**Background**
Job shops that cut steel, stone and glass need an abrasive waterjet cutting machine for 4 x 2 m sheet, with a five-axis head that cuts weld bevels directly. The pump, the operator's console and the bulk abrasive container stand beside it.

**Goals**
- Cut anywhere on a 4 x 2 m sheet, in work up to 100 mm thick; the bed carries 800 kg/m².
- Lean the jet 45 degrees in any direction.
- Travel at 15 m/min or more along and across the sheet.
- Cut parts true to ±0.2 mm.
- Keep the water below the sheet for loading, and over thin sheet while cutting.
- Whatever the jet wears in the bed is replaced without cutting or welding.

**Constraints**
- 30 machines a year; works cost about €90,000 without the pump.
- Floor space 6.6 x 4.5 m without the units beside it. Dry mass under 5 t.
- Sheets are loaded over the long sides, whose edge is no higher than 1.0 m.
- Water at 4150 bar, 3.8 l/min, from a hose that may not bend tighter than 250 mm radius. High-pressure ports are 9/16-18 UNF for 1/4 inch tube; focusing tubes are 7.14 x 76.2 mm.
- Compressed air at 6 bar; 400 V three-phase, 8 kW at most.
- Two-shift duty in spray and garnet grit.
- Main switch and stop buttons at least 0.6 m above the floor; electrical equipment to EN 60204-1.
- The maker is a mid-sized machine builder with milling (2 m table), turning, sawing, laser cutting, folding, welding, routing, printing and painting. Its suppliers offer castings, forgings, extrusions, mouldings, spinning, gears, plating and standard machine elements.

**Design reasoning**

**What the jet and the sheet ask**

The jet pushes back very little. Water at 4150 bar leaves at about 910 m/s, and 0.063 kg/s × 910 m/s = 57 N. I take 6 kg at the nozzle. The heavy loads are the sheet, 800 kg/m², and about 10 t of water. The machine must therefore move a light head accurately over a heavy bed that stands still.

**Move the bridge, not the bed**

A bed that travels 4 m under a fixed bridge needs over 8 m of floor, and the limit is 6.6 m. A cantilever arm gives open access. But 95 kg of carriage and head on a 2.5 m arm of 200 x 200 x 8 tube sags 0.64 mm (FL³/3EI). The same tube held at both ends, 3.17 m long, sags 0.08 mm. So a bridge runs on two side beams.

The head hangs 530 mm beside the bridge, which keeps the bridge one plain tube. The price is frame length: 5.8 m for 4.05 m of travel. The bridge's underside is at 878 mm and the slats at 730 mm, so 148 mm of work passes under it.

**Low beams, guides on the outside**

Overhead runways would block loading. The beams stay low, with their caps at 870 mm. Rails on top of the beams would lie in the spray, so they go on the outer faces, behind bellows and under the cap.

Each beam is 100 x 300 x 10 steel tube. A pair of polymer-concrete beams 300 mm square would weigh about 2.5 t against 0.7 t, and would break the 5 t limit.

**Straight rails on crooked tubes**

Welded beams 5.8 m long do not fit a 2 m mill, and contract milling of every beam works against the cost aim. Instead the rails and racks lie on 3 mm of steel-filled epoxy, poured against a ground master bar. The pour takes up the beam's bow and forms the shoulders that locate rail and rack. The bridge's rails get 2 mm.

**A rack at each end**

A 40 mm ball screw some 4.3 m long, fixed at one end and supported at the other, may turn at about 290 rev/min. With a 40 mm lead that is under 12 m/min, which is too slow; with both ends fixed it reaches about 17 m/min, with little reserve. A rack has no such limit. A 750 W servo, a 10:1 reducer and a 42.44 mm pinion move 13.33 mm per motor turn, so 20 m/min takes 1500 rev/min. Reducer play of 3 arcmin is 0.02 mm at the pinion.

- **X:** each motor gives 2.4 × 10 × 0.9 / 0.0212 = 1020 N, and there is one at each end. The moving mass is about 530 kg (estimate), which needs 1060 N at 2 m/s². Four size 30 blocks carry each end, loaded with about 3 kN.
- **Y:** the same drive moves about 95 kg, which needs 190 N. The ram and head, 34 kg at no more than 0.53 m, tip the carriage with under 180 N m. Over rails 120 mm apart that is 1.5 kN per pair of size 25 blocks.
- **Z:** the stroke is short, so a 16 x 5 screw serves. It gives 1.27 × 2π × 0.9 / 0.005 = 1440 N against 334 N of weight. This axis would fall, so its motor has a brake.

Dowels join the carriage's plates, so the overhung ram does not rely on friction alone.

**Two axes that meet at the cut**

A horizontal tilt axis through the cutting point would put its drive at sheet level. I incline the tilt axis A by 45 degrees and let it meet the vertical axis C at the jet's focus. The A drive's mounting plate then stays 110 mm above the focus. Turning A by 90 degrees leans the jet 60 degrees. The jet's reaction passes through both axes and loads neither motor.

Gravity on the tilting link, about 3.3 kg at 0.14 m, asks under 5 N m. A 0.7 N m motor with a 100:1 strain-wave unit could give 70 N m; I hold it to the gear's 40 N m. Its crossed-roller bearing carries the link. One joint design serves both axes. The joints have no brakes. Whether gear friction holds the link against those 5 N m once the torque is cut isn't shown: the gear's back-driving torque has to be measured, warm and run in, and if it is too low, A needs a brake.

**A bed that wears and a level that moves**

The tank stands free of the frame, so its bulging does not reach the rails. Its rim clears the beam by 15 mm; I estimate 6 mm of bulge and allow 8.

Slats stand in eight lift-out carriers on three bearers of 80 x 80 x 4 tube. At full load the worst bearer span sees about 4.1 kN m, or 150 MPa against a yield of 235 MPa. Wear-steel liners hang on hooks, and a loose shield covers the middle bearer.

A jet that leans outwards by 45 degrees at the sheet's long edge still reaches the outer bearers, and one that leans in beside the shield reaches the middle bearer's side. So no bearer is welded to the tank. Each is one piece with its four posts, about 62 kg, and two M10 screws hold each post's foot on a tapped pad on the tank floor. The screws stand beside the bearer, where a long key reaches them from above; grease in their sockets keeps the garnet out. With water and grit out, the bridge at its right-hand end and the carriage aside, a crane lifts the bearer out. For the middle one the stop bar comes off first.

A pump and second tank could shift the water, but take floor. An air chamber at one end does it with shop air: 0.78 m³ of air over 14.5 m² of water lifts it about 54 mm. The overflow's 32 mm bore, centred at 780 mm, spills all above 764 mm, so the water rests at about 710 mm, 20 mm under the slat tops.

**Hoses, cables and stopping**

The pressure hose has its own chain behind the machine, bending at 254 mm. Cables run in another chain at the front. Rigid tube crosses the bridge, and a formed whip with a swivel elbow at each end follows the carriage. If the whip parts, 415 N/mm² on its 2.4 mm bore throws the end with about 1.9 kN. So a burst sleeve covers its whole length, and a 3 mm steel rope, which breaks at about 5 kN, ties each end of the sleeve to its elbow. At the head, pressure swivels stand outside the joint caps, so a leak falls clear of motor and gear.

Stop buttons at the four corners cut drive torque, jet valve supply, air and pump. They do not save a hand on the cap, which the bridge clears by 8 mm and its end flanges by 4 mm. Light barriers around the machine must stop drives and jet before anyone reaches it; their distance follows from the stopping time.

**Thirty a year without dies or moulds**

At this volume dies and moulds do not pay. The frame is sawn tube and laser-cut, folded and welded sheet. Guide carriers are milled from aluminium plate, joint housings are turned, and the three joint covers are printed in nylon. Guides, gears, motors, valves and pressure fittings are bought.

**Building and servicing**

Weld and paint the tank, screw in the bearers and fill the bed. One jig holds the tank's pads and every bearer's feet while they are welded, so a spare bearer fits. Level the side frames beside it, bolt in the cross beams with shims for the gauge, pour the epoxy and fit the rails. Then come cabinet, chain trays and caps, and after them shoes, bridge and carriage. The ram and head are built on the bench and bolted on complete. Dowelled plates are reamed together and numbered as sets. The jet valve takes one dowel in a hole and one in a slot, so a spare fits.

**Check against the brief**

- Sheet 4 x 2 m: met, 4.03 x 2.03 m between the limit switches, if the sheet lies 6 mm off the side fence.
- Work 100 mm thick: met, 148 mm under the bridge.
- Bed 800 kg/m²: met, 150 MPa at the worst section.
- Lean 45 degrees: met, 60.
- 15 m/min: met, 20.
- ±0.2 mm: to be tested.
- Water level: by the sums 710 mm for loading and 764 mm for cutting, 20 mm under and 34 mm over the slat tops; to be tested.
- Wear parts: met. Slats, carriers, shield and liners lift out, and so does each bearer with its posts once its eight screws are undone.
- Two-shift duty in spray and grit: to be tested.
- Floor: missed as long as the light barriers have no place in it. The machine takes 5.93 x 4.17 m with a cabinet door half open. At work the bridge and the whip's swing take about 3.95 m of the depth, which leaves the light barriers about 0.27 m on each long side. A hand at 2 m/s (ISO 13855) crosses that in 0.14 s, but from 20 m/min at 2 m/s² the bridge alone takes 0.17 s to stop, so it must brake harder. A stop now cuts the torque at once and lets the bridge coast. The barriers' kind, height and place, and a stop that brakes before it cuts the torque, have to be worked out.
- Mass: the pieces add up to about 4.7 t, which leaves little margin; to be tested on the scales.
- Loading edge: met, 870 mm.
- Hose bend: met, 254 mm.
- Water at 4150 bar: fittings, swivels and valve are bought for it; the formed whip is to be tested. So is the sprung tube from mast to ram, which bends with the 206 mm stroke of Z; it also needs a burst sleeve, which the model doesn't have yet.
- Flow 3.8 l/min: met, the 0.35 mm orifice passes 0.7 × 0.096 mm² × 910 m/s = 3.7 l/min.
- Ports and focusing tube: met, 9/16-18 UNF and 7.14 x 76.2 mm.
- Air: met, 6 bar.
- Power: met; motors and supplies add up to 3.4 kW.
- Switch heights: met, 690 and 717 mm. The rest of EN 60204-1: to be tested.
- Cost: not costed; the parts list has to be priced at 30 a year against the €90,000 before release. Epoxy bedding, stock tube, folded sheet and one drive for X and Y serve it.

Weak spots that stay open: there is no breakaway mount, so in a collision the focusing tube breaks. The head needs such a mount, unless the buyer, who has still to be asked, will bear the breakage. The whip I do not accept before its test: it swings about 0.3 m beyond the bridge cover, and the sleeve adds to its weight. Its fatigue life with that weight, and the sleeve's hold in a burst, are to be tested. Dowelled sets do not interchange between machines.

The model that follows does not yet have the light barriers, the stop that brakes before it cuts the torque, or the burst sleeve on the ram's sprung tube. All three hold up its release, for safety, and so do the tests of the whip and of the ram's sprung tube.

design.py (build123d, millimetres) builds the pieces and their assembly, and ends with product, the parts list, where each made piece names the folder of its shop programs. Part 1 of 7:

FILE: design.py
"""Abrasive waterjet gantry, 2 x 4 m, with a five-axis head."""

import math

from build123d import *


UP, DOWN, LEFT, RIGHT, FORE, AFT = (0, 0, 1), (0, 0, -1), (-1, 0, 0), (1, 0, 0), (0, -1, 0), (0, 1, 0)
BOTH = (-1, 1)
CUT = Mode.SUBTRACT
PITCH = {3: 0.5, 4: 0.7, 5: 0.8, 6: 1.0, 8: 1.25, 10: 1.5, 12: 1.75, 14: 2.0, 16: 2.0, 20: 2.5}
CLEARANCE = {3: 3.4, 4: 4.5, 5: 5.5, 6: 6.6, 8: 9, 10: 11, 12: 13.5}
COUNTERBORE = {3: 6, 4: 8, 5: 10, 6: 11, 8: 14}
CAP_HEAD = {3: (5.5, 2.5), 4: (7, 3), 5: (8.5, 4), 6: (10, 5), 8: (13, 6), 10: (16, 8), 12: (18, 10)}  # ISO 4762: head, key
BUTTON_HEAD = {4: (7.6, 2.2, 2.5), 5: (9.5, 2.75, 3), 6: (10.5, 3.3, 4)}  # ISO 7380: head, height, key
COUNTERSINK = 2.24  # ISO 10642: head over thread
CLINCH_HOLE = 5.4  # self-clinching nut M4
LEAD_IN = 0.5
EDGE_BREAK = 0.3  # on the cut edges of sheet that a hand meets
SKIN, LONG_BEND = 2, 4  # sheet of all covers; inside radius of the long stainless folds
DOWEL_PRESS = 0.004  # of the diameter, in aluminium
TUBE_D, TUBE_BEND, TUBE_PITCH = 6.35, 35, 0.907  # 1/4 inch pressure tube, coned and threaded 1/4-28; it may be bent to R32
CONE_THREAD, CONE_PITCH, CONE_DEPTH, CONE_BORE, CONE_REACH, GLAND_HEX = 14.29, 1.411, 11, 2.4, 22, 15.9  # its standard port: 9/16-18 UNF over a 60 degree cone
CONE_L = (TUBE_D - CONE_BORE) / 2 / math.tan(math.radians(30))


def facing(way, points):
    """A place at each point, with its z along way."""
    return [Location(Plane(origin=point, z_dir=way)) for point in points]


def spread(count, pitch, middle=0):
    return [middle + (k - (count - 1) / 2) * pitch for k in range(count)]


def circle_of(count, diameter, z, start=0, x=0):
    turns = [math.radians(start + 360 * k / count) for k in range(count)]
    return [(x + diameter / 2 * math.cos(a), diameter / 2 * math.sin(a), z) for a in turns]


def radial(angles, diameter, z):
    return [Rot(0, 0, a) * Pos(diameter / 2, 0, z) * Rot(0, 90, 0) for a in angles]


def block(x0, x1, y0, y1, z0, z1, mode=Mode.ADD):
    with Locations(((x0 + x1) / 2, (y0 + y1) / 2, (z0 + z1) / 2)):
        Box(abs(x1 - x0), abs(y1 - y0), abs(z1 - z0), mode=mode)


def rounds(places, d, z0, z1, mode=Mode.ADD):
    """A cylinder from z0 to z1 along each place's z."""
    with Locations(*[place * Pos(0, 0, (z0 + z1) / 2) for place in places]):
        Cylinder(d / 2, abs(z1 - z0), mode=mode)


def holes(way, points, d, depth):
    rounds(facing(way, points), d, -depth, 0, CUT)


def seat(way, point, d, depth):
    """A bore with a lead-in at its mouth."""
    holes(way, [point], d, depth)
    with Locations(facing(way, [point])[0] * Pos(0, 0, -LEAD_IN / 2)):
        Cone(d / 2, d / 2 + LEAD_IN, LEAD_IN, mode=CUT)


def outline(plane, corners):
    """A sketch through corners (u, v) or (u, v, radius)."""
    with BuildSketch() as sketch:
        Polygon(*[c[:2] for c in corners], align=None)
        for u, v, radius in (c for c in corners if len(c) == 3):
            fillet(sketch.vertices().sort_by_distance((u, v, 0))[0], radius)
    face = sketch.sketch.face()
    return plane * (face if face.normal_at().Z > 0 else -face)


def inset(line, t):
    """The open line that lies t to the left of line."""
    ways = [(Vector(b) - Vector(a)).normalized() for a, b in zip(line, line[1:])]
    lefts = [Vector(-w.Y, w.X) for w in ways]
    pairs = zip([lefts[0], *lefts], [*lefts, lefts[-1]])
    return [tuple(Vector(p) + (a + b) * t / (1 + a.dot(b)))[:2] for p, (a, b) in zip(line, pairs)]


def folded(plane, line, t, radius=None):
    """The section of a folded sheet that lies t thick to the left of line."""
    radius, other = radius or t, inset(line, t)
    ways = [Vector(b) - Vector(a) for a, b in zip(line, line[1:])]
    lefts = [a.cross(b).Z > 0 for a, b in zip(ways, ways[1:])]
    near = [(*p, radius + t * left) for p, left in zip(line[1:-1], lefts)]
    far = [(*p, radius + t * (not left)) for p, left in zip(other[1:-1], lefts)]
    return outline(plane, [line[0], *near, line[-1], other[-1], *far[::-1], other[0]])


def lining(line, radius=SKIN):
    """The corners of a panel that fits inside a folded cover."""
    inner = inset(line, SKIN)
    return [inner[0], *[(*p, radius) for p in inner[1:-1]], inner[-1]]


def break_edges(sheet, t, size):
    """Chamfers both rims of every cut face of a sheet t thick. Size 0 leaves the sheet as it is cut."""
    if size:
        normals = {}
        for face in sheet.faces():
            for edge in face.edges():
                normals.setdefault(edge, []).append(face.normal_at(edge @ 0.5))
        chamfer([edge for edge, pair in normals.items() if pair[0].dot(pair[-1]) < 0.5 and abs(edge.length - t) > 0.01], size)


def box_section(plane, w, h, wall):
    with BuildSketch(plane) as sketch:
        RectangleRounded(w, h, 2 * wall)
        RectangleRounded(w - 2 * wall, h - 2 * wall, wall, mode=CUT)
    return sketch.sketch


def turned(profile, mode=Mode.ADD):
    """A profile of (diameter, z) turned about z."""
    revolve(outline(Plane.XZ, [(d / 2, *rest) for d, *rest in profile]), Axis.Z, mode=mode)


def ring(outer, inner, z0, z1):
    return [(inner, z0), (outer, z0), (outer, z1), (inner, z1)]


def plane_x(x):
    return Plane.YZ.offset(x)


def plane_y(y):
    return Plane.XZ.offset(-y)


def plane_z(z):
    return Plane.XY.offset(z)


class Bolts:
    """Like screws: each place is where a head bears, and grip is the thickness that it clamps."""

    def __init__(self, d, length, grip, places, kind="ISO4762"):
        self.d, self.length, self.grip, self.places, self.kind = d, length, grip, places, kind

    def at(self, *frames):
        return Bolts(self.d, self.length, self.grip, [f * p for f in frames for p in self.places], self.kind)

    def within(self, frame):
        return self.at(frame.inverse())

    def clear(self, sunk=0):
        rounds(self.places, CLEARANCE[self.d], -self.grip - 0.5, 0.5, CUT)
        if self.kind == "ISO10642":
            head = COUNTERSINK * self.d / 2
            with Locations(*self.places):
                Cone(0, head, head, align=(Align.CENTER, Align.CENTER, Align.MAX), mode=CUT)
        if sunk:
            rounds(self.places, COUNTERBORE[self.d], 0, sunk, CUT)

    def tap(self, through=0):
        """A blind thread with its core hole under it, or a thread through a wall so thick."""
        pitch = PITCH[self.d]
        end = self.grip + through + 0.5 if through else self.length + 2 * pitch
        rounds(self.places, self.d, -end, 0.5 - self.grip, CUT)
        if not through:
            rounds(self.places, self.d - pitch, -end - 2.5 * pitch, -end, CUT)

    def core(self, depth):
        """A clearance hole in a layer under the grip."""
        rounds(self.places, CLEARANCE[self.d], -self.grip - depth, -self.grip, CUT)

    def clinch(self):
        rounds(self.places, CLINCH_HOLE, -self.grip - SKIN - 0.5, 0.5 - self.grip, CUT)

    def clinch_nuts(self):
        return [place * Pos(0, 0, -self.grip - SKIN) * Rot(180, 0, 0) for place in self.places]

    def bought_tap(self):
        rounds(self.places, self.d, -self.length - 2, -self.grip, CUT)

    def threads(self, through=0):
        end = self.grip + through if through else self.length + 2
        return [thread(self.d, (p * Pos(0, 0, -self.grip)).position, (p * Pos(0, 0, -end)).position) for p in self.places]


def buttons(d, length, grip, places):
    return Bolts(d, length, grip, places, "ISO7380")


def thread(d, start, end, male=False, pitch=None):
    return {"male": male, "d": d, "pitch": pitch or PITCH[d], "from": [round(v, 3) for v in start], "to": [round(v, 3) for v in end]}


class Dowels:
    """Like dowels: each place lies on the joint face, and they stand so far out of the piece that they are pressed into."""

    def __init__(self, d, length, out, places):
        self.d, self.length, self.out, self.places, self.seat_d = d, length, out, places, round(d * (1 - DOWEL_PRESS), 2)

    def at(self, frame):
        return Dowels(self.d, self.length, self.out, [frame * p for p in self.places])

    def seats(self):
        rounds(self.places, self.seat_d, self.out - self.length - 4, 0, CUT)

    def fits(self):
        rounds(self.places, self.d, 0, self.out + 2, CUT)


def on_both_faces(half, spots):
    """Places (x, z) on a front face and on a rear face."""
    return [place for s in BOTH for place in facing((0, s, 0), [(x, s * half, z) for x, z in spots])]


def cone_ports(places, reach=CONE_REACH):
    rounds(places, CONE_THREAD, -CONE_DEPTH, 0, CUT)
    with Locations(*[place * Pos(0, 0, -CONE_DEPTH - CONE_L / 2) for place in places]):
        Cone(CONE_BORE / 2, TUBE_D / 2, CONE_L, mode=CUT)
    rounds(places, CONE_BORE, -reach, 0, CUT)


def cone_threads(places):
    return [thread(CONE_THREAD, place.position, (place * Pos(0, 0, -CONE_DEPTH)).position, pitch=CONE_PITCH) for place in places]


class Guide:
    """A profile rail along x, standing on z = 0, and its block."""

    def __init__(self, w, h, pitch, d, grip, screw, count, block_size, block_holes, buffer_size):
        self.w, self.h, self.pitch, self.d = w, h, pitch, d
        self.block_w, self.block_l, self.block_h = block_size
        self.block_holes, (self.buffer_reach, self.buffer_h, self.buffer_screw) = block_holes, buffer_size
        self.spots, self.grip, self.screw = spread(count, pitch), grip, screw
        self.length = count * pitch

    def bolts(self, skip=()):
        return Bolts(self.d, self.screw, self.grip, facing(UP, [(x, 0, self.grip) for x in self.spots if x not in skip]))

    def block_bolts(self, length, grip):
        along, across = self.block_holes
        return Bolts(self.d, length, grip, facing(UP, [(a * along / 2, b * across / 2, self.block_h + grip) for a in BOTH for b in BOTH]))

    def buffer_bolt(self):
        return Bolts(self.d, self.buffer_screw, self.grip + 15, facing(UP, [(0, 0, self.grip + 15)]))


HERE = [Location()]

BRIDGE_X, SHOE_X, HEAD_X, HEAD_Y, FOCUS_Z, SWIVEL_ANGLE = -435, -520, -965, 230, 797, -60
REACH = BRIDGE_X - HEAD_X
X_RANGE, Y_RANGE, Z_RANGE = [-1385, 2665], [-1255, 795], [-69, 137]
C_RANGE, A_RANGE, A_LEAN, NEEDLE_LIFT = [-370, 370], [-93, 93], 45, 2

# Side frames, drawn for the front; the rear one is the same, turned round
FRAME_L, FRAME_W, TOP = 5800, 3200, 870
END, FRONT = FRAME_L / 2, -FRAME_W / 2
SIDES = [Location(), Rot(0, 0, 180)]
BEAM_W, BEAM_H, BEAM_WALL, BEAM_FACE = 100, 300, 10, -1505
BEAM_TOP, BEAM_BACK, BEAM_Y = TOP - SKIN, BEAM_FACE + BEAM_W, BEAM_FACE + BEAM_W / 2
BEAM_LOW = BEAM_TOP - BEAM_H
LEG_W, LEG_D, LEG_T, LEG_LOW, LEG_FACE, FOOT_PLATE = 240, 185, 5, 25, FRONT + 3, 20  # the leg is no deeper than the brake can fold
BEAM_END_W, BEAM_END_T = 107, 3
BEAM_L = FRAME_L - 2 * BEAM_END_T
POST, POST_WALL, POST_X = 80, 4, -150
CAP_W, CAP_LIP, CAP_APRON, CAP_HEM, APRON_END = 250, 50, 135, 20, 2665
LIP_TOP, LIP_BACK, LIP_LOW = 600, BEAM_Y + 20, BEAM_LOW - SKIN
SEAT_T, LOWER_SEAT_W, UPPER_SEAT_W, RAIL_Z = 12, 40, 80, (640, 780)
# The welded beams are longer than the mill. Their rails and racks lie on epoxy that is cast between each seat and a ground master bar,
# which takes up the beam's bow and leaves true faces with shoulders to set them against
BEDDING_T, SHOULDER, Y_BEDDING_T, Y_SHOULDER = 3, 4, 2, 3
SEAT_FACE = BEAM_FACE - SEAT_T - BEDDING_T
LOWER_SEAT_Z, UPPER_SEAT_Z = [RAIL_Z[0] + s * LOWER_SEAT_W / 2 for s in BOTH], [RAIL_Z[1] + LOWER_SEAT_W / 2 - w for w in (UPPER_SEAT_W, 0)]
CROSS_W, CROSS_H, CROSS_WALL, CROSS_Z, CROSS_PLATE, SHIM_T = 100, 150, 5, 720, (98, 250, 20), 2
CROSS_X, CROSS_HALF = END - SKIN - CROSS_W / 2, -BEAM_BACK - CROSS_PLATE[2] - SHIM_T
COVER_TOP, COVER_LOW, COVER_HALF, END_COVER_W, CHAMBER_COVER_W = 860, 740, 1347, 145, 830
LEGS = [side * Pos(s * (END - LEG_W / 2), LEG_FACE, 0) for side in SIDES for s in BOTH]
POSTS = [side * Pos(POST_X, BEAM_Y, 0) for side in SIDES]
CAP_BOLTS = buttons(6, 12, SKIN, facing(UP, [(x, BEAM_Y, TOP) for x in spread(8, 780)]))
CROSS_BOLTS = Bolts(10, 35, CROSS_PLATE[2] + SHIM_T, facing(AFT, [(a * 22, CROSS_PLATE[2] + SHIM_T, b * 100) for a in BOTH for b in BOTH]))
CROSS_PLATES = [Pos(s * CROSS_X, BEAM_BACK, CROSS_Z) for s in BOTH]
COVER_BOLTS = buttons(5, 10, SKIN, facing(RIGHT, [(END, y, COVER_LOW + 20) for y in spread(5, 600)]))
COVER_SLOT = 8  # the middle screw places a cover; the others stand in slots, under their heads
BEAM_END_H = BEAM_H - 3
BEAM_ENDS = [side * end for side in SIDES for end in (Pos(-END, 0, BEAM_LOW), Pos(END, 0, BEAM_LOW + BEAM_END_H) * Rot(0, 180, 0))]

# A stop button at each corner and the main switch, all in the frame's ends and over 600 high; the buttons' cable runs inside the beams
BUTTON_PLATE, BUTTON_PLATE_SIZE, BUTTON_WAY, BUTTON_BLOCK = Pos(0, BEAM_Y, BEAM_END_H / 2) * Rot(0, -90, 0), (110, 80), 60, (36, 36, 45)
BUTTON_PLATE_BOLTS = buttons(4, 8, SKIN, facing(UP, [(s * 44, 0, SKIN) for s in BOTH]))
STOP_BUTTONS = [end * BUTTON_PLATE * Pos(0, 0, SKIN) for end in BEAM_ENDS]  # front left, front right, rear right, rear left
LEAD_WAY, LEAD_WALL, CROSS_WAY_UP, CROSS_WAY_D = 8, 10, 45, 22  # the hole and the wall of a small grommet
BEAM_WAYS = [*facing(AFT, [(s * CROSS_X, BEAM_BACK, CROSS_Z + CROSS_WAY_UP) for s in BOTH]), *facing(DOWN, [(1230, BEAM_Y, BEAM_LOW)])]
MAIN_SWITCH, MAIN_SWITCH_BOX = Pos(CROSS_X + CROSS_W / 2, -1150, 690) * Rot(0, 90, 0), (84, 110, 70)
MAIN_SWITCH_BOLTS = buttons(5, 12, 4, facing(UP, [(0, s * (MAIN_SWITCH_BOX[1] / 2 + 9), 4) for s in BOTH]))

# Linear guides, sizes 30, 25 and 20, module 2 racks and their drives
X_GUIDE = Guide(28, 26, 80, 8, 14, 25, 63, (60, 98, 45), (40, 40), (56, 16, 40))
Y_GUIDE = Guide(23, 22, 60, 6, 10, 20, 43, (48, 84, 40), (35, 35), (33, 10, 35))
Z_GUIDE = Guide(20, 17.5, 60, 5, 9, 20, 9, (44, 78, 30), (36, 32), (36, 10, 40))
GUIDE_PLAY = 0.05
PINION_D, RACK_W, RACK_BACK, RACK_PITCH, X_RACK_L, Y_RACK_L = 42.44, 24, 22, 125, 4500, 2500
REDUCER_RATIO, REDUCER_L, REDUCER_FLANGE, REDUCER_NOSE, REDUCER_SHAFT, PINION_END = 10, 95, 116, 60, 20, 64
SERVO_750 = (80, 70, 90, 19, 35, 115)  # flange, pilot, bolt circle, shaft, shaft length, body length
SERVO_400 = (60, 50, 70, 14, 30, 135)
SOCKET_AT, SOCKET_H = 45, 16
PINION_Z, X_BLOCK_AT, X_STOPS = 704, 230, (-2240, 2480)
X_RAILS = [Pos(0, SEAT_FACE, z) * Rot(90, 0, 0) for z in RAIL_Z]
X_RACK = Pos(0, SEAT_FACE, PINION_Z + PINION_D / 2) * Rot(90, 0, 0)
REDUCER_BOLTS = Bolts(6, 20, 10, facing(UP, circle_of(4, 100, 10)))
SERVO_BOLTS = Bolts(6, 20, 10, facing(UP, circle_of(4, SERVO_750[2], 10, 45)))
ON_REDUCER = Pos(0, 0, REDUCER_L)
SLIT = 1
INPUT_CLAMP = Bolts(4, 16, 5 + SLIT / 2, facing(FORE, [(13.5, -5, 78)]))
RACK_LINE, PINION_BORE, GREASE_HOLE = RACK_BACK - 8, REDUCER_SHAFT - 0.04, 4.5
BRUSH_D, BRUSH_Z, BRUSH_STUD = 20, (19, 39), (8, 10)  # a brush on a hollow stud M8 x 1 works the grease into each rack's teeth
SWITCH_D, SWITCH_L, SWITCH_GAP, SWITCH_WELL = 8, 50, 2, 20  # inductive switch M8 x 1 that sees 4 mm; the well takes its nut and a socket
DOG_W, DOG_T, DOG_ENDS = 16, 8, (-10, 47.5)  # a dog on a rack screw trips the switch 10 mm before the buffer
X_DOG_AT, Y_DOG_AT = (-2062.5, 2062.5), (-1187.5, 937.5)
X_DOG_BOLT, Y_DOG_BOLT = (Bolts(6, length, DOG_T + RACK_W, facing(UP, [(0, 0, DOG_T)]), "ISO10642") for length in (45, 40))


def rack_bolts(length, screw, skip=()):
    grip = 17 if screw == 30 else 15
    return Bolts(6, screw, grip, facing(UP, [(x, RACK_LINE, grip) for x in spread(length // RACK_PITCH, RACK_PITCH) if x not in skip]))


def rack_dogs(rack, spots):
    return [rack * Pos(x, RACK_LINE, RACK_W) * Rot(0, 0, a) for x, a in zip(spots, (0, 180))]


X_RACK_BOLTS, Y_RACK_BOLTS = rack_bolts(X_RACK_L, 30), rack_bolts(Y_RACK_L, 25)

# Tank and bed
TANK_T, TANK_X, TANK_Y, TANK_RIM, SKID_T, SKID_W = 5, 2675, 1360, 840, 20, 60
TANK_FLOOR = SKID_T + TANK_T
FLOOR_L, FLOOR_HALF, SIDE_RIM, END_RIM = 1800, 1410, 30, 75  # the side's rim stays clear of the side beam when the water bends it out
SKID_X = [-2600, *spread(9, 530), 2600]  # one lies under each rib and each bed post
RIB_W, RIB_D, RIB_WALL, RIB_TOP, RIB_X = 60, 40, 3, 550, spread(5, 1060)
PORT_X, PORT_Z, PORT_D, PORT_BORE, PORT_L, PORT_THREAD, PORT_PITCH = 2430, 100, 126, 113, 60, 30, 2.309  # G4 pipe thread
GASKET_T, GASKET_SQUEEZED = 3, 2.4
WEIR_X, ROOF_Z, WEIR_GAP, WEIR_FEET = 2090, 720, 200, (300, 500)  # air chamber that lifts the water by 55 mm
HATCH, HATCH_WAY, HATCH_RIM, HATCH_FRAME_T, HATCH_T = Pos(2385, 300, ROOF_Z + TANK_T), (400, 600), 40, 15, 6  # for painting it and digging it out
HATCH_LOW = HATCH_FRAME_T + GASKET_SQUEEZED
HATCH_BOLTS = Bolts(8, 20, HATCH_T + GASKET_SQUEEZED, facing(UP, [(a * (HATCH_WAY[0] + HATCH_RIM) / 4, b * (HATCH_WAY[1] + HATCH_RIM) / 8, HATCH_LOW + HATCH_T)
                                                                for a in range(-2, 3) for b in range(-4, 5, 2) if abs(a) == 2 or abs(b) == 4]))
RELIEF = Pos(0, 200, HATCH_LOW + HATCH_T)
# A G1 1/4 socket in each end: the overflow at the right holds the raised water 60 under the rim, and a float switch at the left, set higher, guards it
FLOAT_Z, OVERFLOW_Z, END_SOCKET_SIZE, END_SOCKET_PITCH = 795, 780, (50, 41.91, 30), 2.309
END_SOCKET, OVERFLOW_SOCKET = (Location(Plane((-TANK_X - TANK_T, -1250, z), x_dir=DOWN, z_dir=LEFT)) for z in (FLOAT_Z, OVERFLOW_Z))
OVERFLOW, OVERFLOW_SPIGOT = Rot(0, 0, 180) * OVERFLOW_SOCKET, Pos(0, 0, END_SOCKET_SIZE[2] + 35) * Rot(0, 90, 0)
BEARER, BEARER_WALL, BEARER_Y, BEARER_ENDS, BED_POST_X = 80, 4, spread(3, 1250), (-2620, 2030), (-2120, -1060, 530, 1590)
# Each bearer lifts out with its posts, whose feet are screwed to pads on the tank floor; the screws stand clear of the bearer over them
BED_PAD_T, BED_FOOT_T, BED_FOOT_L = 16, 10, 160
BED_FOOT_TOP = TANK_FLOOR + BED_PAD_T + BED_FOOT_T
BED_BOLTS = Bolts(10, 25, BED_FOOT_T, facing(UP, [(0, s * 60, BED_FOOT_TOP) for s in BOTH]))
BED_POSTS = [Pos(x, y, 0) for y in BEARER_Y for x in BED_POST_X]
SLAT_TOP, SLAT_H, SLAT_T, SLAT_Y, SHORT_SLAT, LONG_SLAT = 730, 100, 3, spread(53, 50), (-2640, -1582), (-1570, 1975)
CARRIER_T, CARRIER_LOW, CARRIER_TOP, CARRIER_HALF = 6, 530, 700, 1335
CARRIER_X = [-2500, -1720, *spread(6, 660, 200)]
# What the jet wears lifts out: slats, their carriers, the bearers, a shield on the middle bearer and liners where a leaning jet meets a wall
CLEAT_L, CLEAT_H, CLEAT_LAP, SLOT_PLAY, SHIELD_W, SHIELD_T, SHIELD_ENDS = 80, 60, 20, 1, 100, 6, (-2560, 1900)
CLEATS = [Pos(x, y, CARRIER_LOW) for y in BEARER_Y[::2] for x in CARRIER_X]
LINER_L, LINER_Z, LINER_T, LINER_GAP, HOOK_AT, HOOK_Z, HOOK_LOW, HOOK_T, HOOK_H, HOOK_TIP = 1150, (230, 580), 3, 8, 450, 530, 250, 8, 20, 10
LINER_X, LINER_Y = spread(4, LINER_L + 10, -325), spread(2, LINER_L + 10)
LINERS = [*[Pos(x, s * TANK_Y, 0) * Rot(0, 0, 90 + 90 * s) for s in BOTH for x in LINER_X],
          *[Pos(x, y, 0) * Rot(0, 0, a) for x, a in ((-TANK_X, -90), (WEIR_X, 90)) for y in LINER_Y]]
HOOKS = [Pos(s * HOOK_AT, 0, 0) for s in BOTH]
# Two low fences lie just inside the jet's reach, with faces that go down between the slats; clamps hold light work to a slat
FENCE_X, FENCE_Y, FENCE_T, FENCE_TOP, FENCE_HALF, SIDE_FENCE_LOW = 1690, -1021, 8, SLAT_TOP + 6, 1140, 670
STRUT_T, STRUT_Y, STRUT_TOP, STRUT_CLAW = 6, spread(10, 250), SLAT_TOP - 2, 20
WORK_T, CLAMP_T, CLAMP_BAR, CLAMP_OPEN, CLAMP_Y, CLAMP_X = 8, 12, 12, 11, SLAT_Y[6], (-2320, -2170)
CLAMP_BACK, CLAMP_PLAY, SET_SCREW_L = FENCE_Y - FENCE_T - 3, 0.5, 16
STOP_BAR, STOP_WALL, STOP_X, STOP_HALF, STOP_LUG_Y, STOP_LOW, STOP_LUG_T = 60, 3, 2035, 1150, 1080, 742, 10
STOP_BOLT = Bolts(10, 16, STOP_WALL, facing(UP, [(STOP_X, 0, STOP_LOW + STOP_WALL)]))
STOP_LUGS = [Pos(0, s * STOP_LUG_Y, 0) for s in BOTH]
# The chamber is filled through a nipple and let down by a wide valve in a third socket, whose outlet stands over the raised water
ROOF_NIPPLE, NIPPLE_BORE = Pos(2400, -1100, ROOF_Z + TANK_T), 9
ROOF_SOCKET, VENT_INLET, VENT_OUTLET, VENT_OUTLET_Z = ROOF_NIPPLE * Pos(0, -100, 0), 30, 25, 70
VENT_BODY, VENT_COIL = (60, 40, 90), (45, 90, 120)  # diameter, bottom and top

# Cabinet, service box and X chain
CABINET_W, CABINET_D, CABINET_H, RETURN, DOOR_T, DOOR_GAP = 1016, 400, 500, 25, 20, 4
DOOR_CLEAR, CAM_RAMP = 2, 2  # a shut door floats on its seal, and the cam's ramp draws it in
CABINET = Pos(641, -1825, 20)
SERVICE_W, SERVICE_D, SERVICE_H, SERVICE_PORT = 440, 208, 370, (155, 305)
SERVICE = Pos(-2435, -1593, LIP_LOW - SERVICE_H)
DOOR_W, LOCK_FROM_EDGE, LOCK_D = (CABINET_W - DOOR_GAP) / 2, 48, 22
DOORS = [CABINET * Pos(0, 0, CABINET_H / 2) * Rot(0, a, 0) * Pos((DOOR_W + DOOR_GAP) / 2, 0, 0) for a in (0, 180)]
UPRIGHT_W, GLIDE_D, GLIDE_RAMP, GLIDE_NOTCH, DOOR_SEAL_W, DOOR_SEAL_IN = 60, 280, (45, 30), 30, 12, 9
UPRIGHT_X = spread(3, (CABINET_W - UPRIGHT_W) / 2)
LOCKS = [door * Pos(LOCK_FROM_EDGE - DOOR_W / 2, -DOOR_T, 0) * Rot(90, 0, 0) * Rot(0, 0, 180) for door in DOORS]
LOCK_L, CAM_L, CAM_W, CAM_T, CAM_SQUARE = DOOR_T + SKIN, 35, 16, 3, 8  # quarter-turn lock; its cam goes behind the middle upright
CAM_BOLT = Bolts(6, 10, CAM_T, facing(DOWN, [(0, 0, -LOCK_L - CAM_T)]))
HINGES, HINGE_PIN = [Pos(DOOR_W / 2, 0, s * 150) for s in BOTH], Pos(6, 0, 0)
HINGE_DOOR_BOLTS = buttons(4, 8, 3, facing(RIGHT, [(3, -8.5, s * 15) for s in BOTH]))
HINGE_SIDE_BOLTS = buttons(4, 8, 3, facing(RIGHT, [(3, 18, s * 15) for s in BOTH]))
PANEL_Y, PANEL_T, PANEL_W, PANEL_Z = 364, 4, 880, (40, 460)  # mounting plate
DRIVE, SUPPLY, CONTROLLER, RELAY, CONTACTOR, FILTER, BREAKER = (55, 150, 150), (60, 125, 120), (150, 110, 120), (45, 110, 100), (55, 95, 90), (70, 90, 120), (72, 75, 90)
DRIVE_ROW = [(x, 350) for x in spread(6, 68, -235)]
DEVICES = {"Servo drive": (DRIVE, DRIVE_ROW[:4]), "Head drive": (DRIVE, DRIVE_ROW[4:]), "Controller": (CONTROLLER, [(170, 350)]), "Safety relay": (RELAY, [(330, 350)]),
           "Breaker": (BREAKER, [(-380, 150)]), "Mains filter": (FILTER, [(-280, 150)]), "Contactor": (CONTACTOR, [(-180, 150)]), "Logic supply": (SUPPLY, [(180, 150)]),
           "Head supply": (SUPPLY, [(80, 150)])}
CHAIN_PORT = (120, 282)  # y and z on the cabinet's sides
DUCT_GLANDS, MAINS_GLANDS, GLAND_D = [(250, 100), (310, 55), (310, 110)], [(300, 50), (345, 50), (345, 95), (345, 430)], 20
GLANDS = [CABINET * Pos(s * CABINET_W / 2, *at) * Rot(0, s * 90, 0) for s, spots in zip(BOTH, (DUCT_GLANDS, MAINS_GLANDS)) for at in spots]
CHAIN_PORT_D, SERVICE_PORT_D, BARB = 120, 70, 1.5
EARTH_STUDS = [CABINET * Pos(330, PANEL_Y, 150) * Rot(90, 0, 0), Pos(POST_X + POST / 2, BEAM_Y, 120) * Rot(0, 90, 0), Pos(RIB_X[2], -TANK_Y - TANK_T - RIB_D, 170) * Rot(90, 0, 0),
               *[door * Pos(165, SKIN - DOOR_T, 0) * Rot(-90, 0, 0) for door in DOORS]]  # mounting plate, frame, tank and doors
STUD_L = 14

# Each line's lane in the chains: across, up, diameter. Each has a tenth of play, and the thin ones lie on a shelf. The first eight come out of the cabinet
LANES = {"switch": (43, 9, 4), "front servo": (41, 0, 10), "Y servo": (30, 0, 10), "Z servo": (19, 0, 10), "head": (6.5, 0, 12), "signals": (-5, 0, 8), "safe": (-12.5, 0, 5),
         "rear servo": (-41.5, 0, 10), "air": (-19, 0, 6), "abrasive": (-29.2, 0, 12),
         "grease": (-19, 7, 4), "front grease": (36, 9, 4), "rear grease": (-44, 9, 4)}
SERVICE_LINES = {"cable": (-20, -14, 8), "air": (-22, 0, 6), "grease": (-20, 10, 4), "front grease": (-14, 18, 4), "rear grease": (-6, 24, 4), "exhaust": (-8, -24, 5),
                 "float": (4, -26, 5), "vent": (4, 26, 5), "supply": (18, -14, 12), "level": (18, 2, 10), "sender": (14, 17, 8)}  # the same in the service box's port
VENT_D, VENTS = 110, [Pos(0, 170, z) * Rot(0, 90, 0) for z in (150, 380)]  # fan and outlet in the right side
VENT_BOLTS = buttons(4, 8, 3, facing(UP, circle_of(4, 180, 3, 45)))
DUCT_Y, DUCT_LINE = (100, 395), [(0, 205), (-25, 205), (-88, 55), (-88, 0)]
DUCT_SLOPE = Vector(DUCT_LINE[1]) - Vector(DUCT_LINE[2])
DUCT_PLUG = Pos(DUCT_LINE[2][0] + DUCT_SLOPE.X / 2, 170, DUCT_LINE[2][1] + DUCT_SLOPE.Y / 2) * Rot(0, -math.degrees(math.atan2(DUCT_SLOPE.Y, DUCT_SLOPE.X)), 0)
CABINET_FEET = [Pos(a * 420, y, 0) for a in BOTH for y in (50, 330)]
SPACER_H, SPACER_WALL = LIP_LOW - CABINET.position.Z - CABINET_H, 5
HANGER_X, HANGER_W, HANGER_T, HANGER_Y = spread(3, 950, -1030), 40, 10, -1560
X_TRAY_X, X_TRAY_Y, X_TRAY_Z = (-2145, 131), (-1770, -1640), (280, 345)
X_CHAIN = (110, 35, 142, 1400, 830, 46, 5)  # width, height, outer radius, lower run, upper run, link pitch, screw
X_LOOP = Pos(-1390, sum(X_TRAY_Y) / 2, X_TRAY_Z[0] + SKIN + X_CHAIN[2])
CHAIN_WALL, CHAIN_SIDE, DRIVER_T, HOSE_SLOT_X = 1.5, 6, 3, 70
# The pressure hose has a chain of its own behind the machine, away from the operator and the cables; it bends at R254 there
HOSE_D, HOSE_BEND, HOSE_CHAIN = 20, 250, (50, 36, 272, 1360, 720, 46, 4)  # a 15 mm spiral hose for 4400 bar, in its burst sleeve
HOSE_TRAY_X, HOSE_TRAY_Y, HOSE_TRAY_Z = (-2100, 100), (1670, 1740), (20, 70)
HOSE_LOOP = Pos(-1320, sum(HOSE_TRAY_Y) / 2, HOSE_TRAY_Z[0] + SKIN + HOSE_CHAIN[2])


def under_beam(length, grip, xs):
    return Bolts(8, length, grip, facing(DOWN, [(x, BEAM_Y, BEAM_LOW - grip) for x in xs]))


SERVICE_BOLTS = under_beam(16, 2 * SKIN, spread(2, 290, SERVICE.position.X))
HANGER_BOLTS = under_beam(25, SKIN + HANGER_T, HANGER_X)
CABINET_BOLTS = under_beam(60, SPACER_H + 2 * SKIN, spread(2, 940, CABINET.position.X))
LIP_BOLTS = under_beam(12, SKIN, (1850, 2560))
ALL_LIP_BOLTS = under_beam(12, SKIN, [p.position.X for b in (SERVICE_BOLTS, HANGER_BOLTS, CABINET_BOLTS, LIP_BOLTS) for p in b.places])
HOSE_HANGER_X = [place.position.X for place in (*CABINET_BOLTS.places, LIP_BOLTS.places[0])]  # on the rear beam, which is turned round
REAR_LIP_BOLTS = under_beam(12, SKIN, [p.position.X for p in ALL_LIP_BOLTS.places if p.position.X not in HOSE_HANGER_X])
SERVICE_LID_BOLTS = buttons(4, 8, SKIN, facing(FORE, [(a * 190, -SKIN, z) for a in BOTH for z in (15, SERVICE_H - 15)]))
SERVICE_UNITS = {"Lubricator": ((110, 120, 200), -145), "Air service unit": ((120, 70, 180), -15), "Level valve": ((50, 60, 90), 100)}


def device_bolts(size):
    return buttons(4, 8, 3, facing(FORE, [(0, -3, s * (size[2] / 2 + 9)) for s in BOTH]))


def chain_bolts(chain):
    """The screws of the fixed end and of the moving end."""
    w, _, r, lower, upper, _, d = chain
    ends = ((DOWN, lower, -r - SKIN, SKIN), (UP, upper, r + DRIVER_T, DRIVER_T))
    return [buttons(d, 2 * d, t + CHAIN_WALL, facing(way, [(run - 15, s * (w / 2 - CHAIN_SIDE - 7), z) for s in BOTH])) for way, run, z, t in ends]


def nuts_of(*bolts):
    """Where the nuts of through screws stand."""
    return [place * Pos(0, 0, -b.grip) * Rot(180, 0, 0) for b in bolts for place in b.places]


def slot(point, length, width, depth, angle=0):
    """A slot under a place's point, along its x turned by angle."""
    with BuildSketch(Plane(point)) as sketch:
        SlotOverall(length, width, rotation=angle)
    extrude(sketch.sketch, -depth, mode=CUT)


# Bridge; its ends are drawn about the middle of the front shoe
SHOE_L, SHOE_T, SHOE_Z, SHOE_POCKET = 560, 40, (608, 812), 20
SHOE_IN = SEAT_FACE - X_GUIDE.block_h
SHOE_OUT = SHOE_IN - SHOE_T
SHOES = [Pos(SHOE_X, 0, 0) * side for side in SIDES]
X_BLOCKS = [Pos(s * X_BLOCK_AT, 0, 0) * rail for rail in X_RAILS for s in BOTH]
X_BLOCK_BOLTS = X_GUIDE.block_bolts(40, 31)
X_DRIVE = Pos(0, SHOE_OUT + SHOE_POCKET, PINION_Z) * Rot(90, 0, 0)
X_SWITCH_AT, X_GREASE_Z = 120, PINION_Z + (PINION_D - BRUSH_D) / 2
X_BRUSH = facing(AFT, [(X_SWITCH_AT, SHOE_IN, X_GREASE_Z)])[0]
X_SWITCH = X_RACK * Pos(-X_SWITCH_AT, RACK_LINE, RACK_W + DOG_T + SWITCH_GAP)
END_PLATE_W, END_PLATE_T, END_PLATE_TOP = 640, 20, 1200
END_PLATE_OUT = SHOE_OUT - END_PLATE_T
SHOE_BOLTS = Bolts(12, 40, END_PLATE_T, facing(FORE, [(a * x, END_PLATE_OUT, z) for a in BOTH for x, z in ((140, 635), (140, 785), (245, 710))]))
DOWEL_D, DOWEL_SEAT, DOWEL_L, SHOE_DOWELS = 10, 9.96, 36, facing(FORE, [(s * 180, SHOE_OUT, 710) for s in BOTH])
BRIDGE_TUBE, BRIDGE_WALL, BRIDGE_LOW, FLANGE_W, FLANGE_T, FLANGE_Z = 200, 8, 878, 300, 20, (874, 1146)
BRIDGE_TOP, BRIDGE_MID, BRIDGE_HALF = BRIDGE_LOW + BRIDGE_TUBE, BRIDGE_LOW + BRIDGE_TUBE / 2, -SHOE_OUT - FLANGE_T
BRIDGE = Pos(BRIDGE_X, 0, 0)
BRIDGE_ENDS = [BRIDGE * side for side in SIDES]
BRIDGE_ON_SHOE = Pos(BRIDGE_X - SHOE_X, 0, 0)
FLANGE_BOLTS = Bolts(12, 35, END_PLATE_T, facing(FORE, [(a * 125, END_PLATE_OUT, z) for a in BOTH for z in spread(3, 100, 1010)]))
CABLE_WAY, TRAY_WAY = 70, (277, 1060)
Y_SEAT_W, Y_SEAT_T, Y_RAIL_AT, Y_PINION_X, Y_BLOCK_AT, Y_STOPS = 150, 10, 60, -16, 100, (-1200, 1200)
Y_SEAT_TOP = BRIDGE_TOP + Y_SEAT_T + Y_BEDDING_T
Y_RAILS = [Pos(s * Y_RAIL_AT, 0, Y_SEAT_TOP) * Rot(0, 0, 90) for s in BOTH]
Y_RACK = Pos(Y_PINION_X + PINION_D / 2, 0, Y_SEAT_TOP) * Rot(0, 0, -90)
BRIDGE_COVER_LINE = [(-1545, 1245), (-1735, 1245), (-1820, 1047), (-1820, 673), (-1782, 575), (-1762, 575)]
COVER_STEP_Z, COVER_LOCK_Z = 1165, 718
BRIDGE_COVER_BOLTS = buttons(6, 12, SKIN, facing(RIGHT, [(END_PLATE_W / 2 + SKIN, SHOE_OUT - END_PLATE_T / 2, z) for z in (680, 900, 1120)]))
COVER_EDGES = [Location(), Pos(0, SHOE_OUT + END_PLATE_OUT, 0) * Rot(0, 0, 180)]
X_CHAIN_FIXED, X_CHAIN_MOVING = chain_bolts(X_CHAIN)
X_DRIVER_X, X_DRIVER_LOW, X_DRIVER_WAY = (-127, 68), 528, 20
X_DRIVER_BOLTS = Bolts(6, 20, DRIVER_T, facing(FORE, [(x, END_PLATE_OUT - DRIVER_T, 625) for x in (-105, 50)]))
HOSE_FIXED, HOSE_MOVING = chain_bolts(HOSE_CHAIN)
HOSE_DRIVER_BOLTS = Bolts(6, X_DRIVER_BOLTS.length, DRIVER_T, facing(AFT, [(p.position.X, -p.position.Y, p.position.Z) for p in X_DRIVER_BOLTS.places]))
ELBOW = 26
UNION = Pos(X_DRIVER_X[1] - CONE_REACH - 6, HOSE_LOOP.position.Y, HOSE_LOOP.position.Z + HOSE_CHAIN[2] - HOSE_CHAIN[1] / 2)  # joins the hose to the tube
UNION_PORTS = [facing((s, 0, 0), [(s * CONE_REACH, 0, 0)])[0] for s in BOTH]
UNION_BOLT = buttons(6, 12, DRIVER_T, facing(UP, [(0, 0, HOSE_CHAIN[1] / 2 + DRIVER_T)]))
Y_TRAY_X, Y_TRAY_Z, Y_TRAY_HALF = (290, 410), (885, 1005), 1630
TRAY_DRAIN_D, TRAY_DRAIN_Y = 15, spread(3, 1200)  # spray runs out of the tray into the tank
TRAY_ARM_X, TRAY_ARM_Z, TRAY_ARM_T = 160, (890, 990), 16
TRAY_ARM_BOLTS = Bolts(8, 30, TRAY_ARM_T, facing(AFT, [(200, SHOE_OUT + TRAY_ARM_T, z) for z in (910, 970)]))
TRAY_BOLTS = buttons(6, 12, SKIN, facing(RIGHT, [(Y_TRAY_X[0] + SKIN, SHOE_OUT + TRAY_ARM_T / 2, z) for z in (915, 965)]))
TRAY_ARMS = [Location(), Pos(0, 0, sum(TRAY_ARM_Z)) * Rot(180, 0, 0)]
Y_CHAIN = (84, 30, 105, 680, 430, 30, 4)  # the lines bend at R90
Y_LOOP = Pos(338, 830, Y_TRAY_Z[0] + SKIN + Y_CHAIN[2]) * Rot(0, 0, -90)
Y_CHAIN_FIXED, Y_CHAIN_MOVING = chain_bolts(Y_CHAIN)
# The whip turns in a swivel elbow at each end, both with their axes along x; its foot and its supply tube are on the outside of the tray
TUBE_Z, WHIP_FOOT_Y, TUBE_CLAMP_Y = 990, -1000, (-500, 400, 1350)
TRAY_ELBOW, *TUBE_CLAMPS = (Location(Plane((Y_TRAY_X[1], y, TUBE_Z), x_dir=UP, z_dir=RIGHT)) for y in (WHIP_FOOT_Y, *TUBE_CLAMP_Y))
ELBOW_PORTS = [*facing(FORE, [(0, -CONE_REACH, CONE_REACH)]), Pos(0, 0, 2 * CONE_REACH)]  # the fixed port and the one that swivels
ELBOW_BOSS, ELBOW_BOSS_D, ELBOW_TAP = Location(Plane((CONE_REACH, 0, CONE_REACH), x_dir=UP, z_dir=LEFT)), 20, 10  # it is held by its base or by this boss
TRAY_ELBOW_BOLT = buttons(6, 8, SKIN, facing(DOWN, [(0, 0, -SKIN)]))
PLEATS, X_BELLOWS_Y, X_BELLOWS_Z, Y_BELLOWS_W, Y_BELLOWS_Z, Y_PLEAT, CLOTH = 76, (-1596, -1564), (575, 860), 270, (885, 1143), 18, 1

# Carriage, drawn about the middle of the bridge beam
CARRIAGE = Pos(BRIDGE_X, HEAD_Y, 0)
BASE_X, BASE_HALF, BASE_T, BASE_CABLE_WAY = (-120, 480), 150, 25, (Y_LOOP.position.X, 90, 76)
BASE_LOW = Y_SEAT_TOP + Y_GUIDE.block_h
BASE_TOP = BASE_LOW + BASE_T
Y_BLOCKS = [Pos(0, s * Y_BLOCK_AT, 0) * rail for rail in Y_RAILS for s in BOTH]
Y_BLOCK_BOLTS = Y_GUIDE.block_bolts(25, 18)
Y_DRIVE = Pos(Y_PINION_X, 0, BASE_TOP)
Y_SWITCH, Y_GREASE = Y_RACK * Pos(-RACK_PITCH, RACK_LINE, RACK_W + DOG_T + SWITCH_GAP), (Y_PINION_X + (PINION_D - BRUSH_D) / 2, -112)
Y_BRUSH = facing(DOWN, [(*Y_GREASE, BASE_LOW)])[0]
CHEEK_T = 12
CHEEK_OUT = BASE_HALF + CHEEK_T
CHEEK = [(-350, 1590), (-350, 1380), (-245, 1380, 10), (-245, 1088, 10), (-165, 1088, 10), (-165, 885, 5), (-112, 885, 5), (-112, 1124, 6), (112, 1124, 6), (112, 885, 5),
         (145, 885, 5), (145, 1028, 10), (485, 1028, 8), (485, 1260, 8), (60, 1260, 20), (-200, 1590, 20)]
CHEEK_NOTCH = (Y_LOOP.position.X, Y_CHAIN[0] + 10, Y_LOOP.position.Z + Y_CHAIN[2] + DRIVER_T)  # lets the Y chain's lines through the rear cheek
CHEEK_BOLTS = Bolts(6, 30, CHEEK_T, facing(FORE, [(x, -CHEEK_OUT, BASE_LOW + BASE_T / 2) for x in spread(6, 90, sum(BASE_X) / 2)]), "ISO10642")
# Dowels at the ends of the base and of the Z mount take the moment of the overhung ram
BASE_DOWELS = Dowels(10, 28, CHEEK_T, on_both_faces(BASE_HALF, [(x, BASE_LOW + BASE_T / 2) for x in (BASE_X[0] + 18, BASE_X[1] - 18)]))
MOUNT_DOWELS = Dowels(10, 28, CHEEK_T, on_both_faces(BASE_HALF, [(-327, z) for z in spread(2, 176, 1485)]))
MOUNT_BOLTS = Bolts(6, 25, CHEEK_T, facing(FORE, [(-327, -CHEEK_OUT, z) for z in spread(3, 65, 1485)]), "ISO10642")
HOOD_LINE, HOOD_NOTCH = [(410, 1228), (410, 1465), (100, 1650), (-350, 1650)], (-300, 105)
HOOD_CUT_OUT = [(-350, 1370), (-78, 1370), (-17, 1228)]
HOOD_BOLTS = buttons(5, 12, SKIN, facing(FORE, [(x, -CHEEK_OUT - SKIN, z) for x, z in ((-270, 1420), (-270, 1560), (60, 1243), (380, 1243))]))
MAST, MAST_WALL, MAST_X, MAST_TOP = 50, 4, 445, 2420
MAST_Y = -BASE_HALF + MAST / 2
MAST_BOLTS = Bolts(8, 16, MAST_WALL, facing(AFT, [(MAST_X, MAST_WALL - BASE_HALF, z) for z in (1180, 1240)]))
MAST_SEAT = Pos(MAST_X, -BASE_HALF, MAST_TOP - 20) * Rot(90, 0, 0)
MAST_ELBOW = MAST_SEAT * ELBOW_BOSS.inverse()
MAST_ELBOW_BOLT = Bolts(6, 12, MAST_WALL, facing(DOWN, [(0, 0, -MAST_WALL)])).at(MAST_SEAT)
VALVE_ISLAND, CHEEK_PORT, CHEEK_PORT_D, HEAD_SOCKET = Pos(-250, -CHEEK_OUT, 1328), (-125, 1328), 40, Pos(333, -CHEEK_OUT, 1192)
CHEEK_PORTS = [Pos(CHEEK_PORT[0], s * CHEEK_OUT, CHEEK_PORT[1]) * Rot(-s * 90, 0, 0) for s in BOTH]
CHEEK_LINES = [{"pilot": (-6, 10, 4), "air": (-8, 0, 6), "grease": (8, 8, 4), "rack grease": (10, -3, 4), "nut grease": (2, -11, 4)},
               {"Z servo": (8, 0, 10), "abrasive": (-7, 0, 12)}]  # the ways through the front and the rear grommet
ISLAND_BOLTS = Bolts(5, 50, 40, facing(FORE, [(x, -40, 0) for x in (25, 65)]))
DISTRIBUTOR, DISTRIBUTOR_BOLTS = Pos(-78, -CHEEK_OUT, 1195), Bolts(4, 30, 20, facing(FORE, [(s * 33, -20, 0) for s in BOTH]))
SOCKET_BOLTS = Bolts(4, 12, 4, facing(FORE, [(s * 30, -4, 0) for s in BOTH]))
Y_DRIVER_BOLTS = Bolts(6, 12, DRIVER_T, facing(AFT, [(x, CHEEK_OUT + DRIVER_T, CHEEK_NOTCH[2] + 18) for x in spread(2, 40, CHEEK_NOTCH[0])]))
BOARD_L, BOARD_W, BOARD_T, BOARD_HOLES, BOARD_SPACER = 110, 70, 1.6, [(a * 50, b * 30) for a in BOTH for b in BOTH], 12
BOX, BOX_SIZE, BOX_WALL, BOX_BOSS, BOX_PORT_D = Pos(190, -10, BASE_TOP), (160, 120, 90), 3, 9, 32  # the board's sealed box
BOX_BOLTS = Bolts(4, 12, 4, facing(UP, [(0, s * (BOX_SIZE[1] / 2 + 7), 4) for s in BOTH]))
BOX_LID_BOLTS = Bolts(4, 12, 4, facing(UP, [(a * (BOX_SIZE[0] / 2 - 7), b * (BOX_SIZE[1] / 2 - 7), BOX_SIZE[2] + 4) for a in BOTH for b in BOTH]))
BOX_PORTS = [Pos(s * BOX_SIZE[0] / 2, 0, 62) * Rot(0, s * 90, 0) for s in BOTH]
BOX_LINES = [{"signals": (-4, 0, 8), "safe": (7, 0, 5), "Y switch": (0, 10, 4), "Z switch": (0, -10, 4)}, {"pilot": (0, 8, 4), "feeder": (0, -8, 4)}]
BOARD = BOX * Pos(0, 0, BOX_BOSS + BOARD_SPACER)
BOARD_BOLTS = Bolts(3, 6, BOARD_T, facing(UP, [(x, y, BOARD_T) for x, y in BOARD_HOLES]))
SPACER_STUDS = Bolts(3, 6, 0, facing(UP, [(x, y, -BOARD_SPACER) for x, y in BOARD_HOLES]))

# Z axis, drawn about the swivel axis
SLIDE = Pos(HEAD_X, HEAD_Y, 0)
ON_CARRIAGE = Pos(-REACH, 0, 0)
RAM_X, RAM_HALF, RAM_Z = (130, 150), 80, (1175, 1795)
Z_RAIL_AT, Z_RAIL_MID, Z_BLOCK_AT, Z_STOPS = 55, 1445, (-28, 96), (-240, 240)
Z_RAILS = [Location(Plane((RAM_X[1], s * Z_RAIL_AT, Z_RAIL_MID), x_dir=UP, z_dir=RIGHT)) for s in BOTH]
Z_BLOCKS = [rail * Pos(at, 0, 0) for rail in Z_RAILS for at in Z_BLOCK_AT]
Z_BLOCK_BOLTS = Z_GUIDE.block_bolts(40, 35)
MOUNT_X, MOUNT_Z, CHANNEL_HALF, CHANNEL_FLOOR = (180, 225), (1376, 1590), 30, 208
SCREW_X, SCREW_D, SCREW_LEAD, SCREW_LOW = 182, 16, 5, 1295  # ball screw 16 x 5
Z_SCREW = Pos(SCREW_X, 0, 0)

NUT_D, NUT_BRACKET_Z, NUT_BRACKET_HALF = 28, (1440, 1480), 27
NUT_BOLTS = Bolts(5, 20, 10, facing(UP, circle_of(4, 38, NUT_BRACKET_Z[1] + 10, 45)))
NUT_BRACKET_BOLTS = Bolts(5, 25, MOUNT_X[1] - CHANNEL_FLOOR, facing(RIGHT, [(MOUNT_X[1], s * 21, z) for s in BOTH for z in (1448, 1472)]))
THRUST_Z, THRUST_D, THRUST_W, BEARING_BLOCK, MOTOR_Z, THRUST_CAP_T = 1661, 28, 16, 64, 1744, 4  # paired 7001 bearings
THRUST_CAP_BOLTS = Bolts(4, 12, THRUST_CAP_T, facing(DOWN, circle_of(4, 40, THRUST_Z - THRUST_CAP_T, 45)))
COUPLING_L, COUPLING_HUB = 35, 11  # jaw coupling size 14: each shaft ends with its hub, 13 apart for the spider
COUPLING_Z = MOTOR_Z - SERVO_400[4] + COUPLING_HUB - COUPLING_L
COUPLING_BOLTS = Bolts(3, 12, 4 + SLIT / 2, facing(RIGHT, [(4, -10.5, COUPLING_Z + z) for z in (COUPLING_HUB / 2, COUPLING_L - COUPLING_HUB / 2)]))
Z_MOTOR_BOLTS = Bolts(5, 20, 10, facing(UP, circle_of(4, SERVO_400[2], 10, 45)))
Z_MOTOR = Z_SCREW * Pos(0, 0, MOTOR_Z)
BEARING_BLOCK_BOLTS = Bolts(6, 20, 12, facing(LEFT, [(RAM_X[1] - 12, s * 24, z) for s in BOTH for z in (1672, 1700)]))
Z_SWITCH, Z_WELL_DEPTH, NUT_GREASE = Pos(MOUNT_X[0] - 2, 100, 1485) * Rot(0, 90, 0), 25, (-20, 1520)
RAM_EDGE_X, Z_DOG_H, Z_DOG_T, Z_DOG_LEAD = sum(RAM_X) / 2, 20, 25, 2  # the dogs trip the switch 2 mm before the buffers
Z_DOGS = [Pos(RAM_EDGE_X, RAM_HALF + SKIN, Z_SWITCH.position.Z - end - s * (Z_DOG_H / 2 - Z_DOG_LEAD)) for end, s in zip(Z_RANGE, BOTH)]
Z_DOG_BOLT = Bolts(6, 40, Z_DOG_T + SKIN, facing(AFT, [(0, Z_DOG_T, 0)]))
CLIPS = {name: (d, reach, Location(Plane((RAM_EDGE_X, way[1] * (RAM_HALF + SKIN), z), x_dir=side, z_dir=way)))  # stand-off clips on the ram's edges
         for name, d, reach, z, side, way in (("Conduit clip", 20, 60, 1775, LEFT, FORE), ("Hose clip", 12, 40, 1775, LEFT, AFT), ("Tube clip", TUBE_D, 105, 1450, DOWN, AFT))}
CLIP_STUDS = Bolts(6, 12, SKIN, [place for _, _, place in CLIPS.values()])
RAM_COVER_X, RAM_COVER_Z = 176, (1237, 1830)
RAM_COVER_BOLTS = buttons(4, 10, SKIN, facing(FORE, [(RAM_EDGE_X, -RAM_HALF - SKIN, z) for z in spread(3, 220, 1510)]))
APRON_T, APRON_X, APRON_Z, APRON_TAIL, APRON_FLOOR_X, APRON_DRAIN = 3, 280, (1181, 1235), 70, 145, (250, 9)
# Bellows over and under the Z mount close the ram cover's open side on the rails and the screw
Z_BELLOWS_X, Z_BELLOWS_HALF, Z_PLEAT, Z_PLEATS, BELLOWS_PLATE_Z = (RAM_X[1] + 2, MOUNT_X[1]), RAM_HALF - 1, 8, 18, (1724, 1734)
BELLOWS_PLATE_BOLTS = buttons(4, 10, SKIN, facing(FORE, [(165, -RAM_HALF - SKIN, sum(BELLOWS_PLATE_Z) / 2)]))
APRON_BOLTS = buttons(5, 12, APRON_T, facing(FORE, [(RAM_EDGE_X, -RAM_HALF - APRON_T, 1218)]))
APRON_TAIL_BOLTS = buttons(5, 12, APRON_T, facing(FORE, [(90, -RAM_HALF - APRON_T, 1192)]))
HOPPER_X, FEEDER_Z, HOPPER_D, HOPPER_Z, HOPPER_WALL, HOPPER_SPIGOT = 78, (1715, 1850), 70, (1985, 2105, 2125), 3, 30
LID_SPIGOT, O_RING_AT, O_RING_CORD, O_RING_GROOVE = 26, 20, 2.5, (60, 3.3)  # the lid pulls out for cleaning once its two screws are off
MOUTH_L, MOUTH_ANGLE, MOUTH_ROUNDS = 4, 15, (0.5, 3)  # the tube's lead-in for the O-ring, to ISO 3601-2
HOPPER_LID_BOLTS = buttons(4, 10, HOPPER_WALL, radial([90, 270], HOPPER_D, HOPPER_Z[1] - 9))
FEEDER_BOLTS = Bolts(6, 20, 8 + SKIN, facing(LEFT, [(RAM_X[0] - SKIN - 8, s * 45, 1735) for s in BOTH]))

# Head
HEAD_PLATE_Z, C_FACE, A_FACE = (1180, 1205), 1165, 205
HEAD_PLATE_BOLTS = Bolts(8, 30, 11, facing(RIGHT, [(RAM_X[0] + 11, y, sum(HEAD_PLATE_Z) / 2) for y in spread(3, 28)]))
SWIVEL = Pos(HEAD_X, HEAD_Y, FOCUS_Z) * Rot(0, 0, SWIVEL_ANGLE)
LEAN = Rot(0, A_LEAN, 0)
TILT = SWIVEL * LEAN
JOINTS = [SLIDE * Pos(0, 0, C_FACE), TILT * Pos(0, 0, A_FACE)]
OUTPUTS = [SWIVEL * Pos(0, 0, C_FACE - FOCUS_Z), JOINTS[1]]
JOINT_D, JOINT_FLANGE, FLANGE_AT, JOINT_END, JOINT_PLAY, WAVE_RATIO = 110, 134, 40, 84, 0.04, 100
WAVE_D, OUTPUT_D, STATOR_D, BEARING_D, JOURNAL_D, BEARING_W, HOLLOW, PILOT = 90, 65, 70, 37, 25, 7, 21, 1.5  # size 20 strain-wave unit, 6805 bearings
SLEEVE_D, SLEEVE_WALL, SLEEVE_L, OUTPUT_RING_Z = 20, 0.5, 117, (100, 104)  # turns with the output, carries its encoder ring and keeps lines and water off the fast rotor
BEARING_AT, REAR_PLATE_TOP, REAR_PLATE_D, LEAD_HOLE = (43, 80), 90, 104, (0, 27, LEAD_WAY)
SPIGOT_D, BEARING_SEAT, JOURNAL, WAVE_BORE = JOINT_D - 0.16, BEARING_D - 0.02, JOURNAL_D + 0.01, 24  # sliding fit, N7, k5
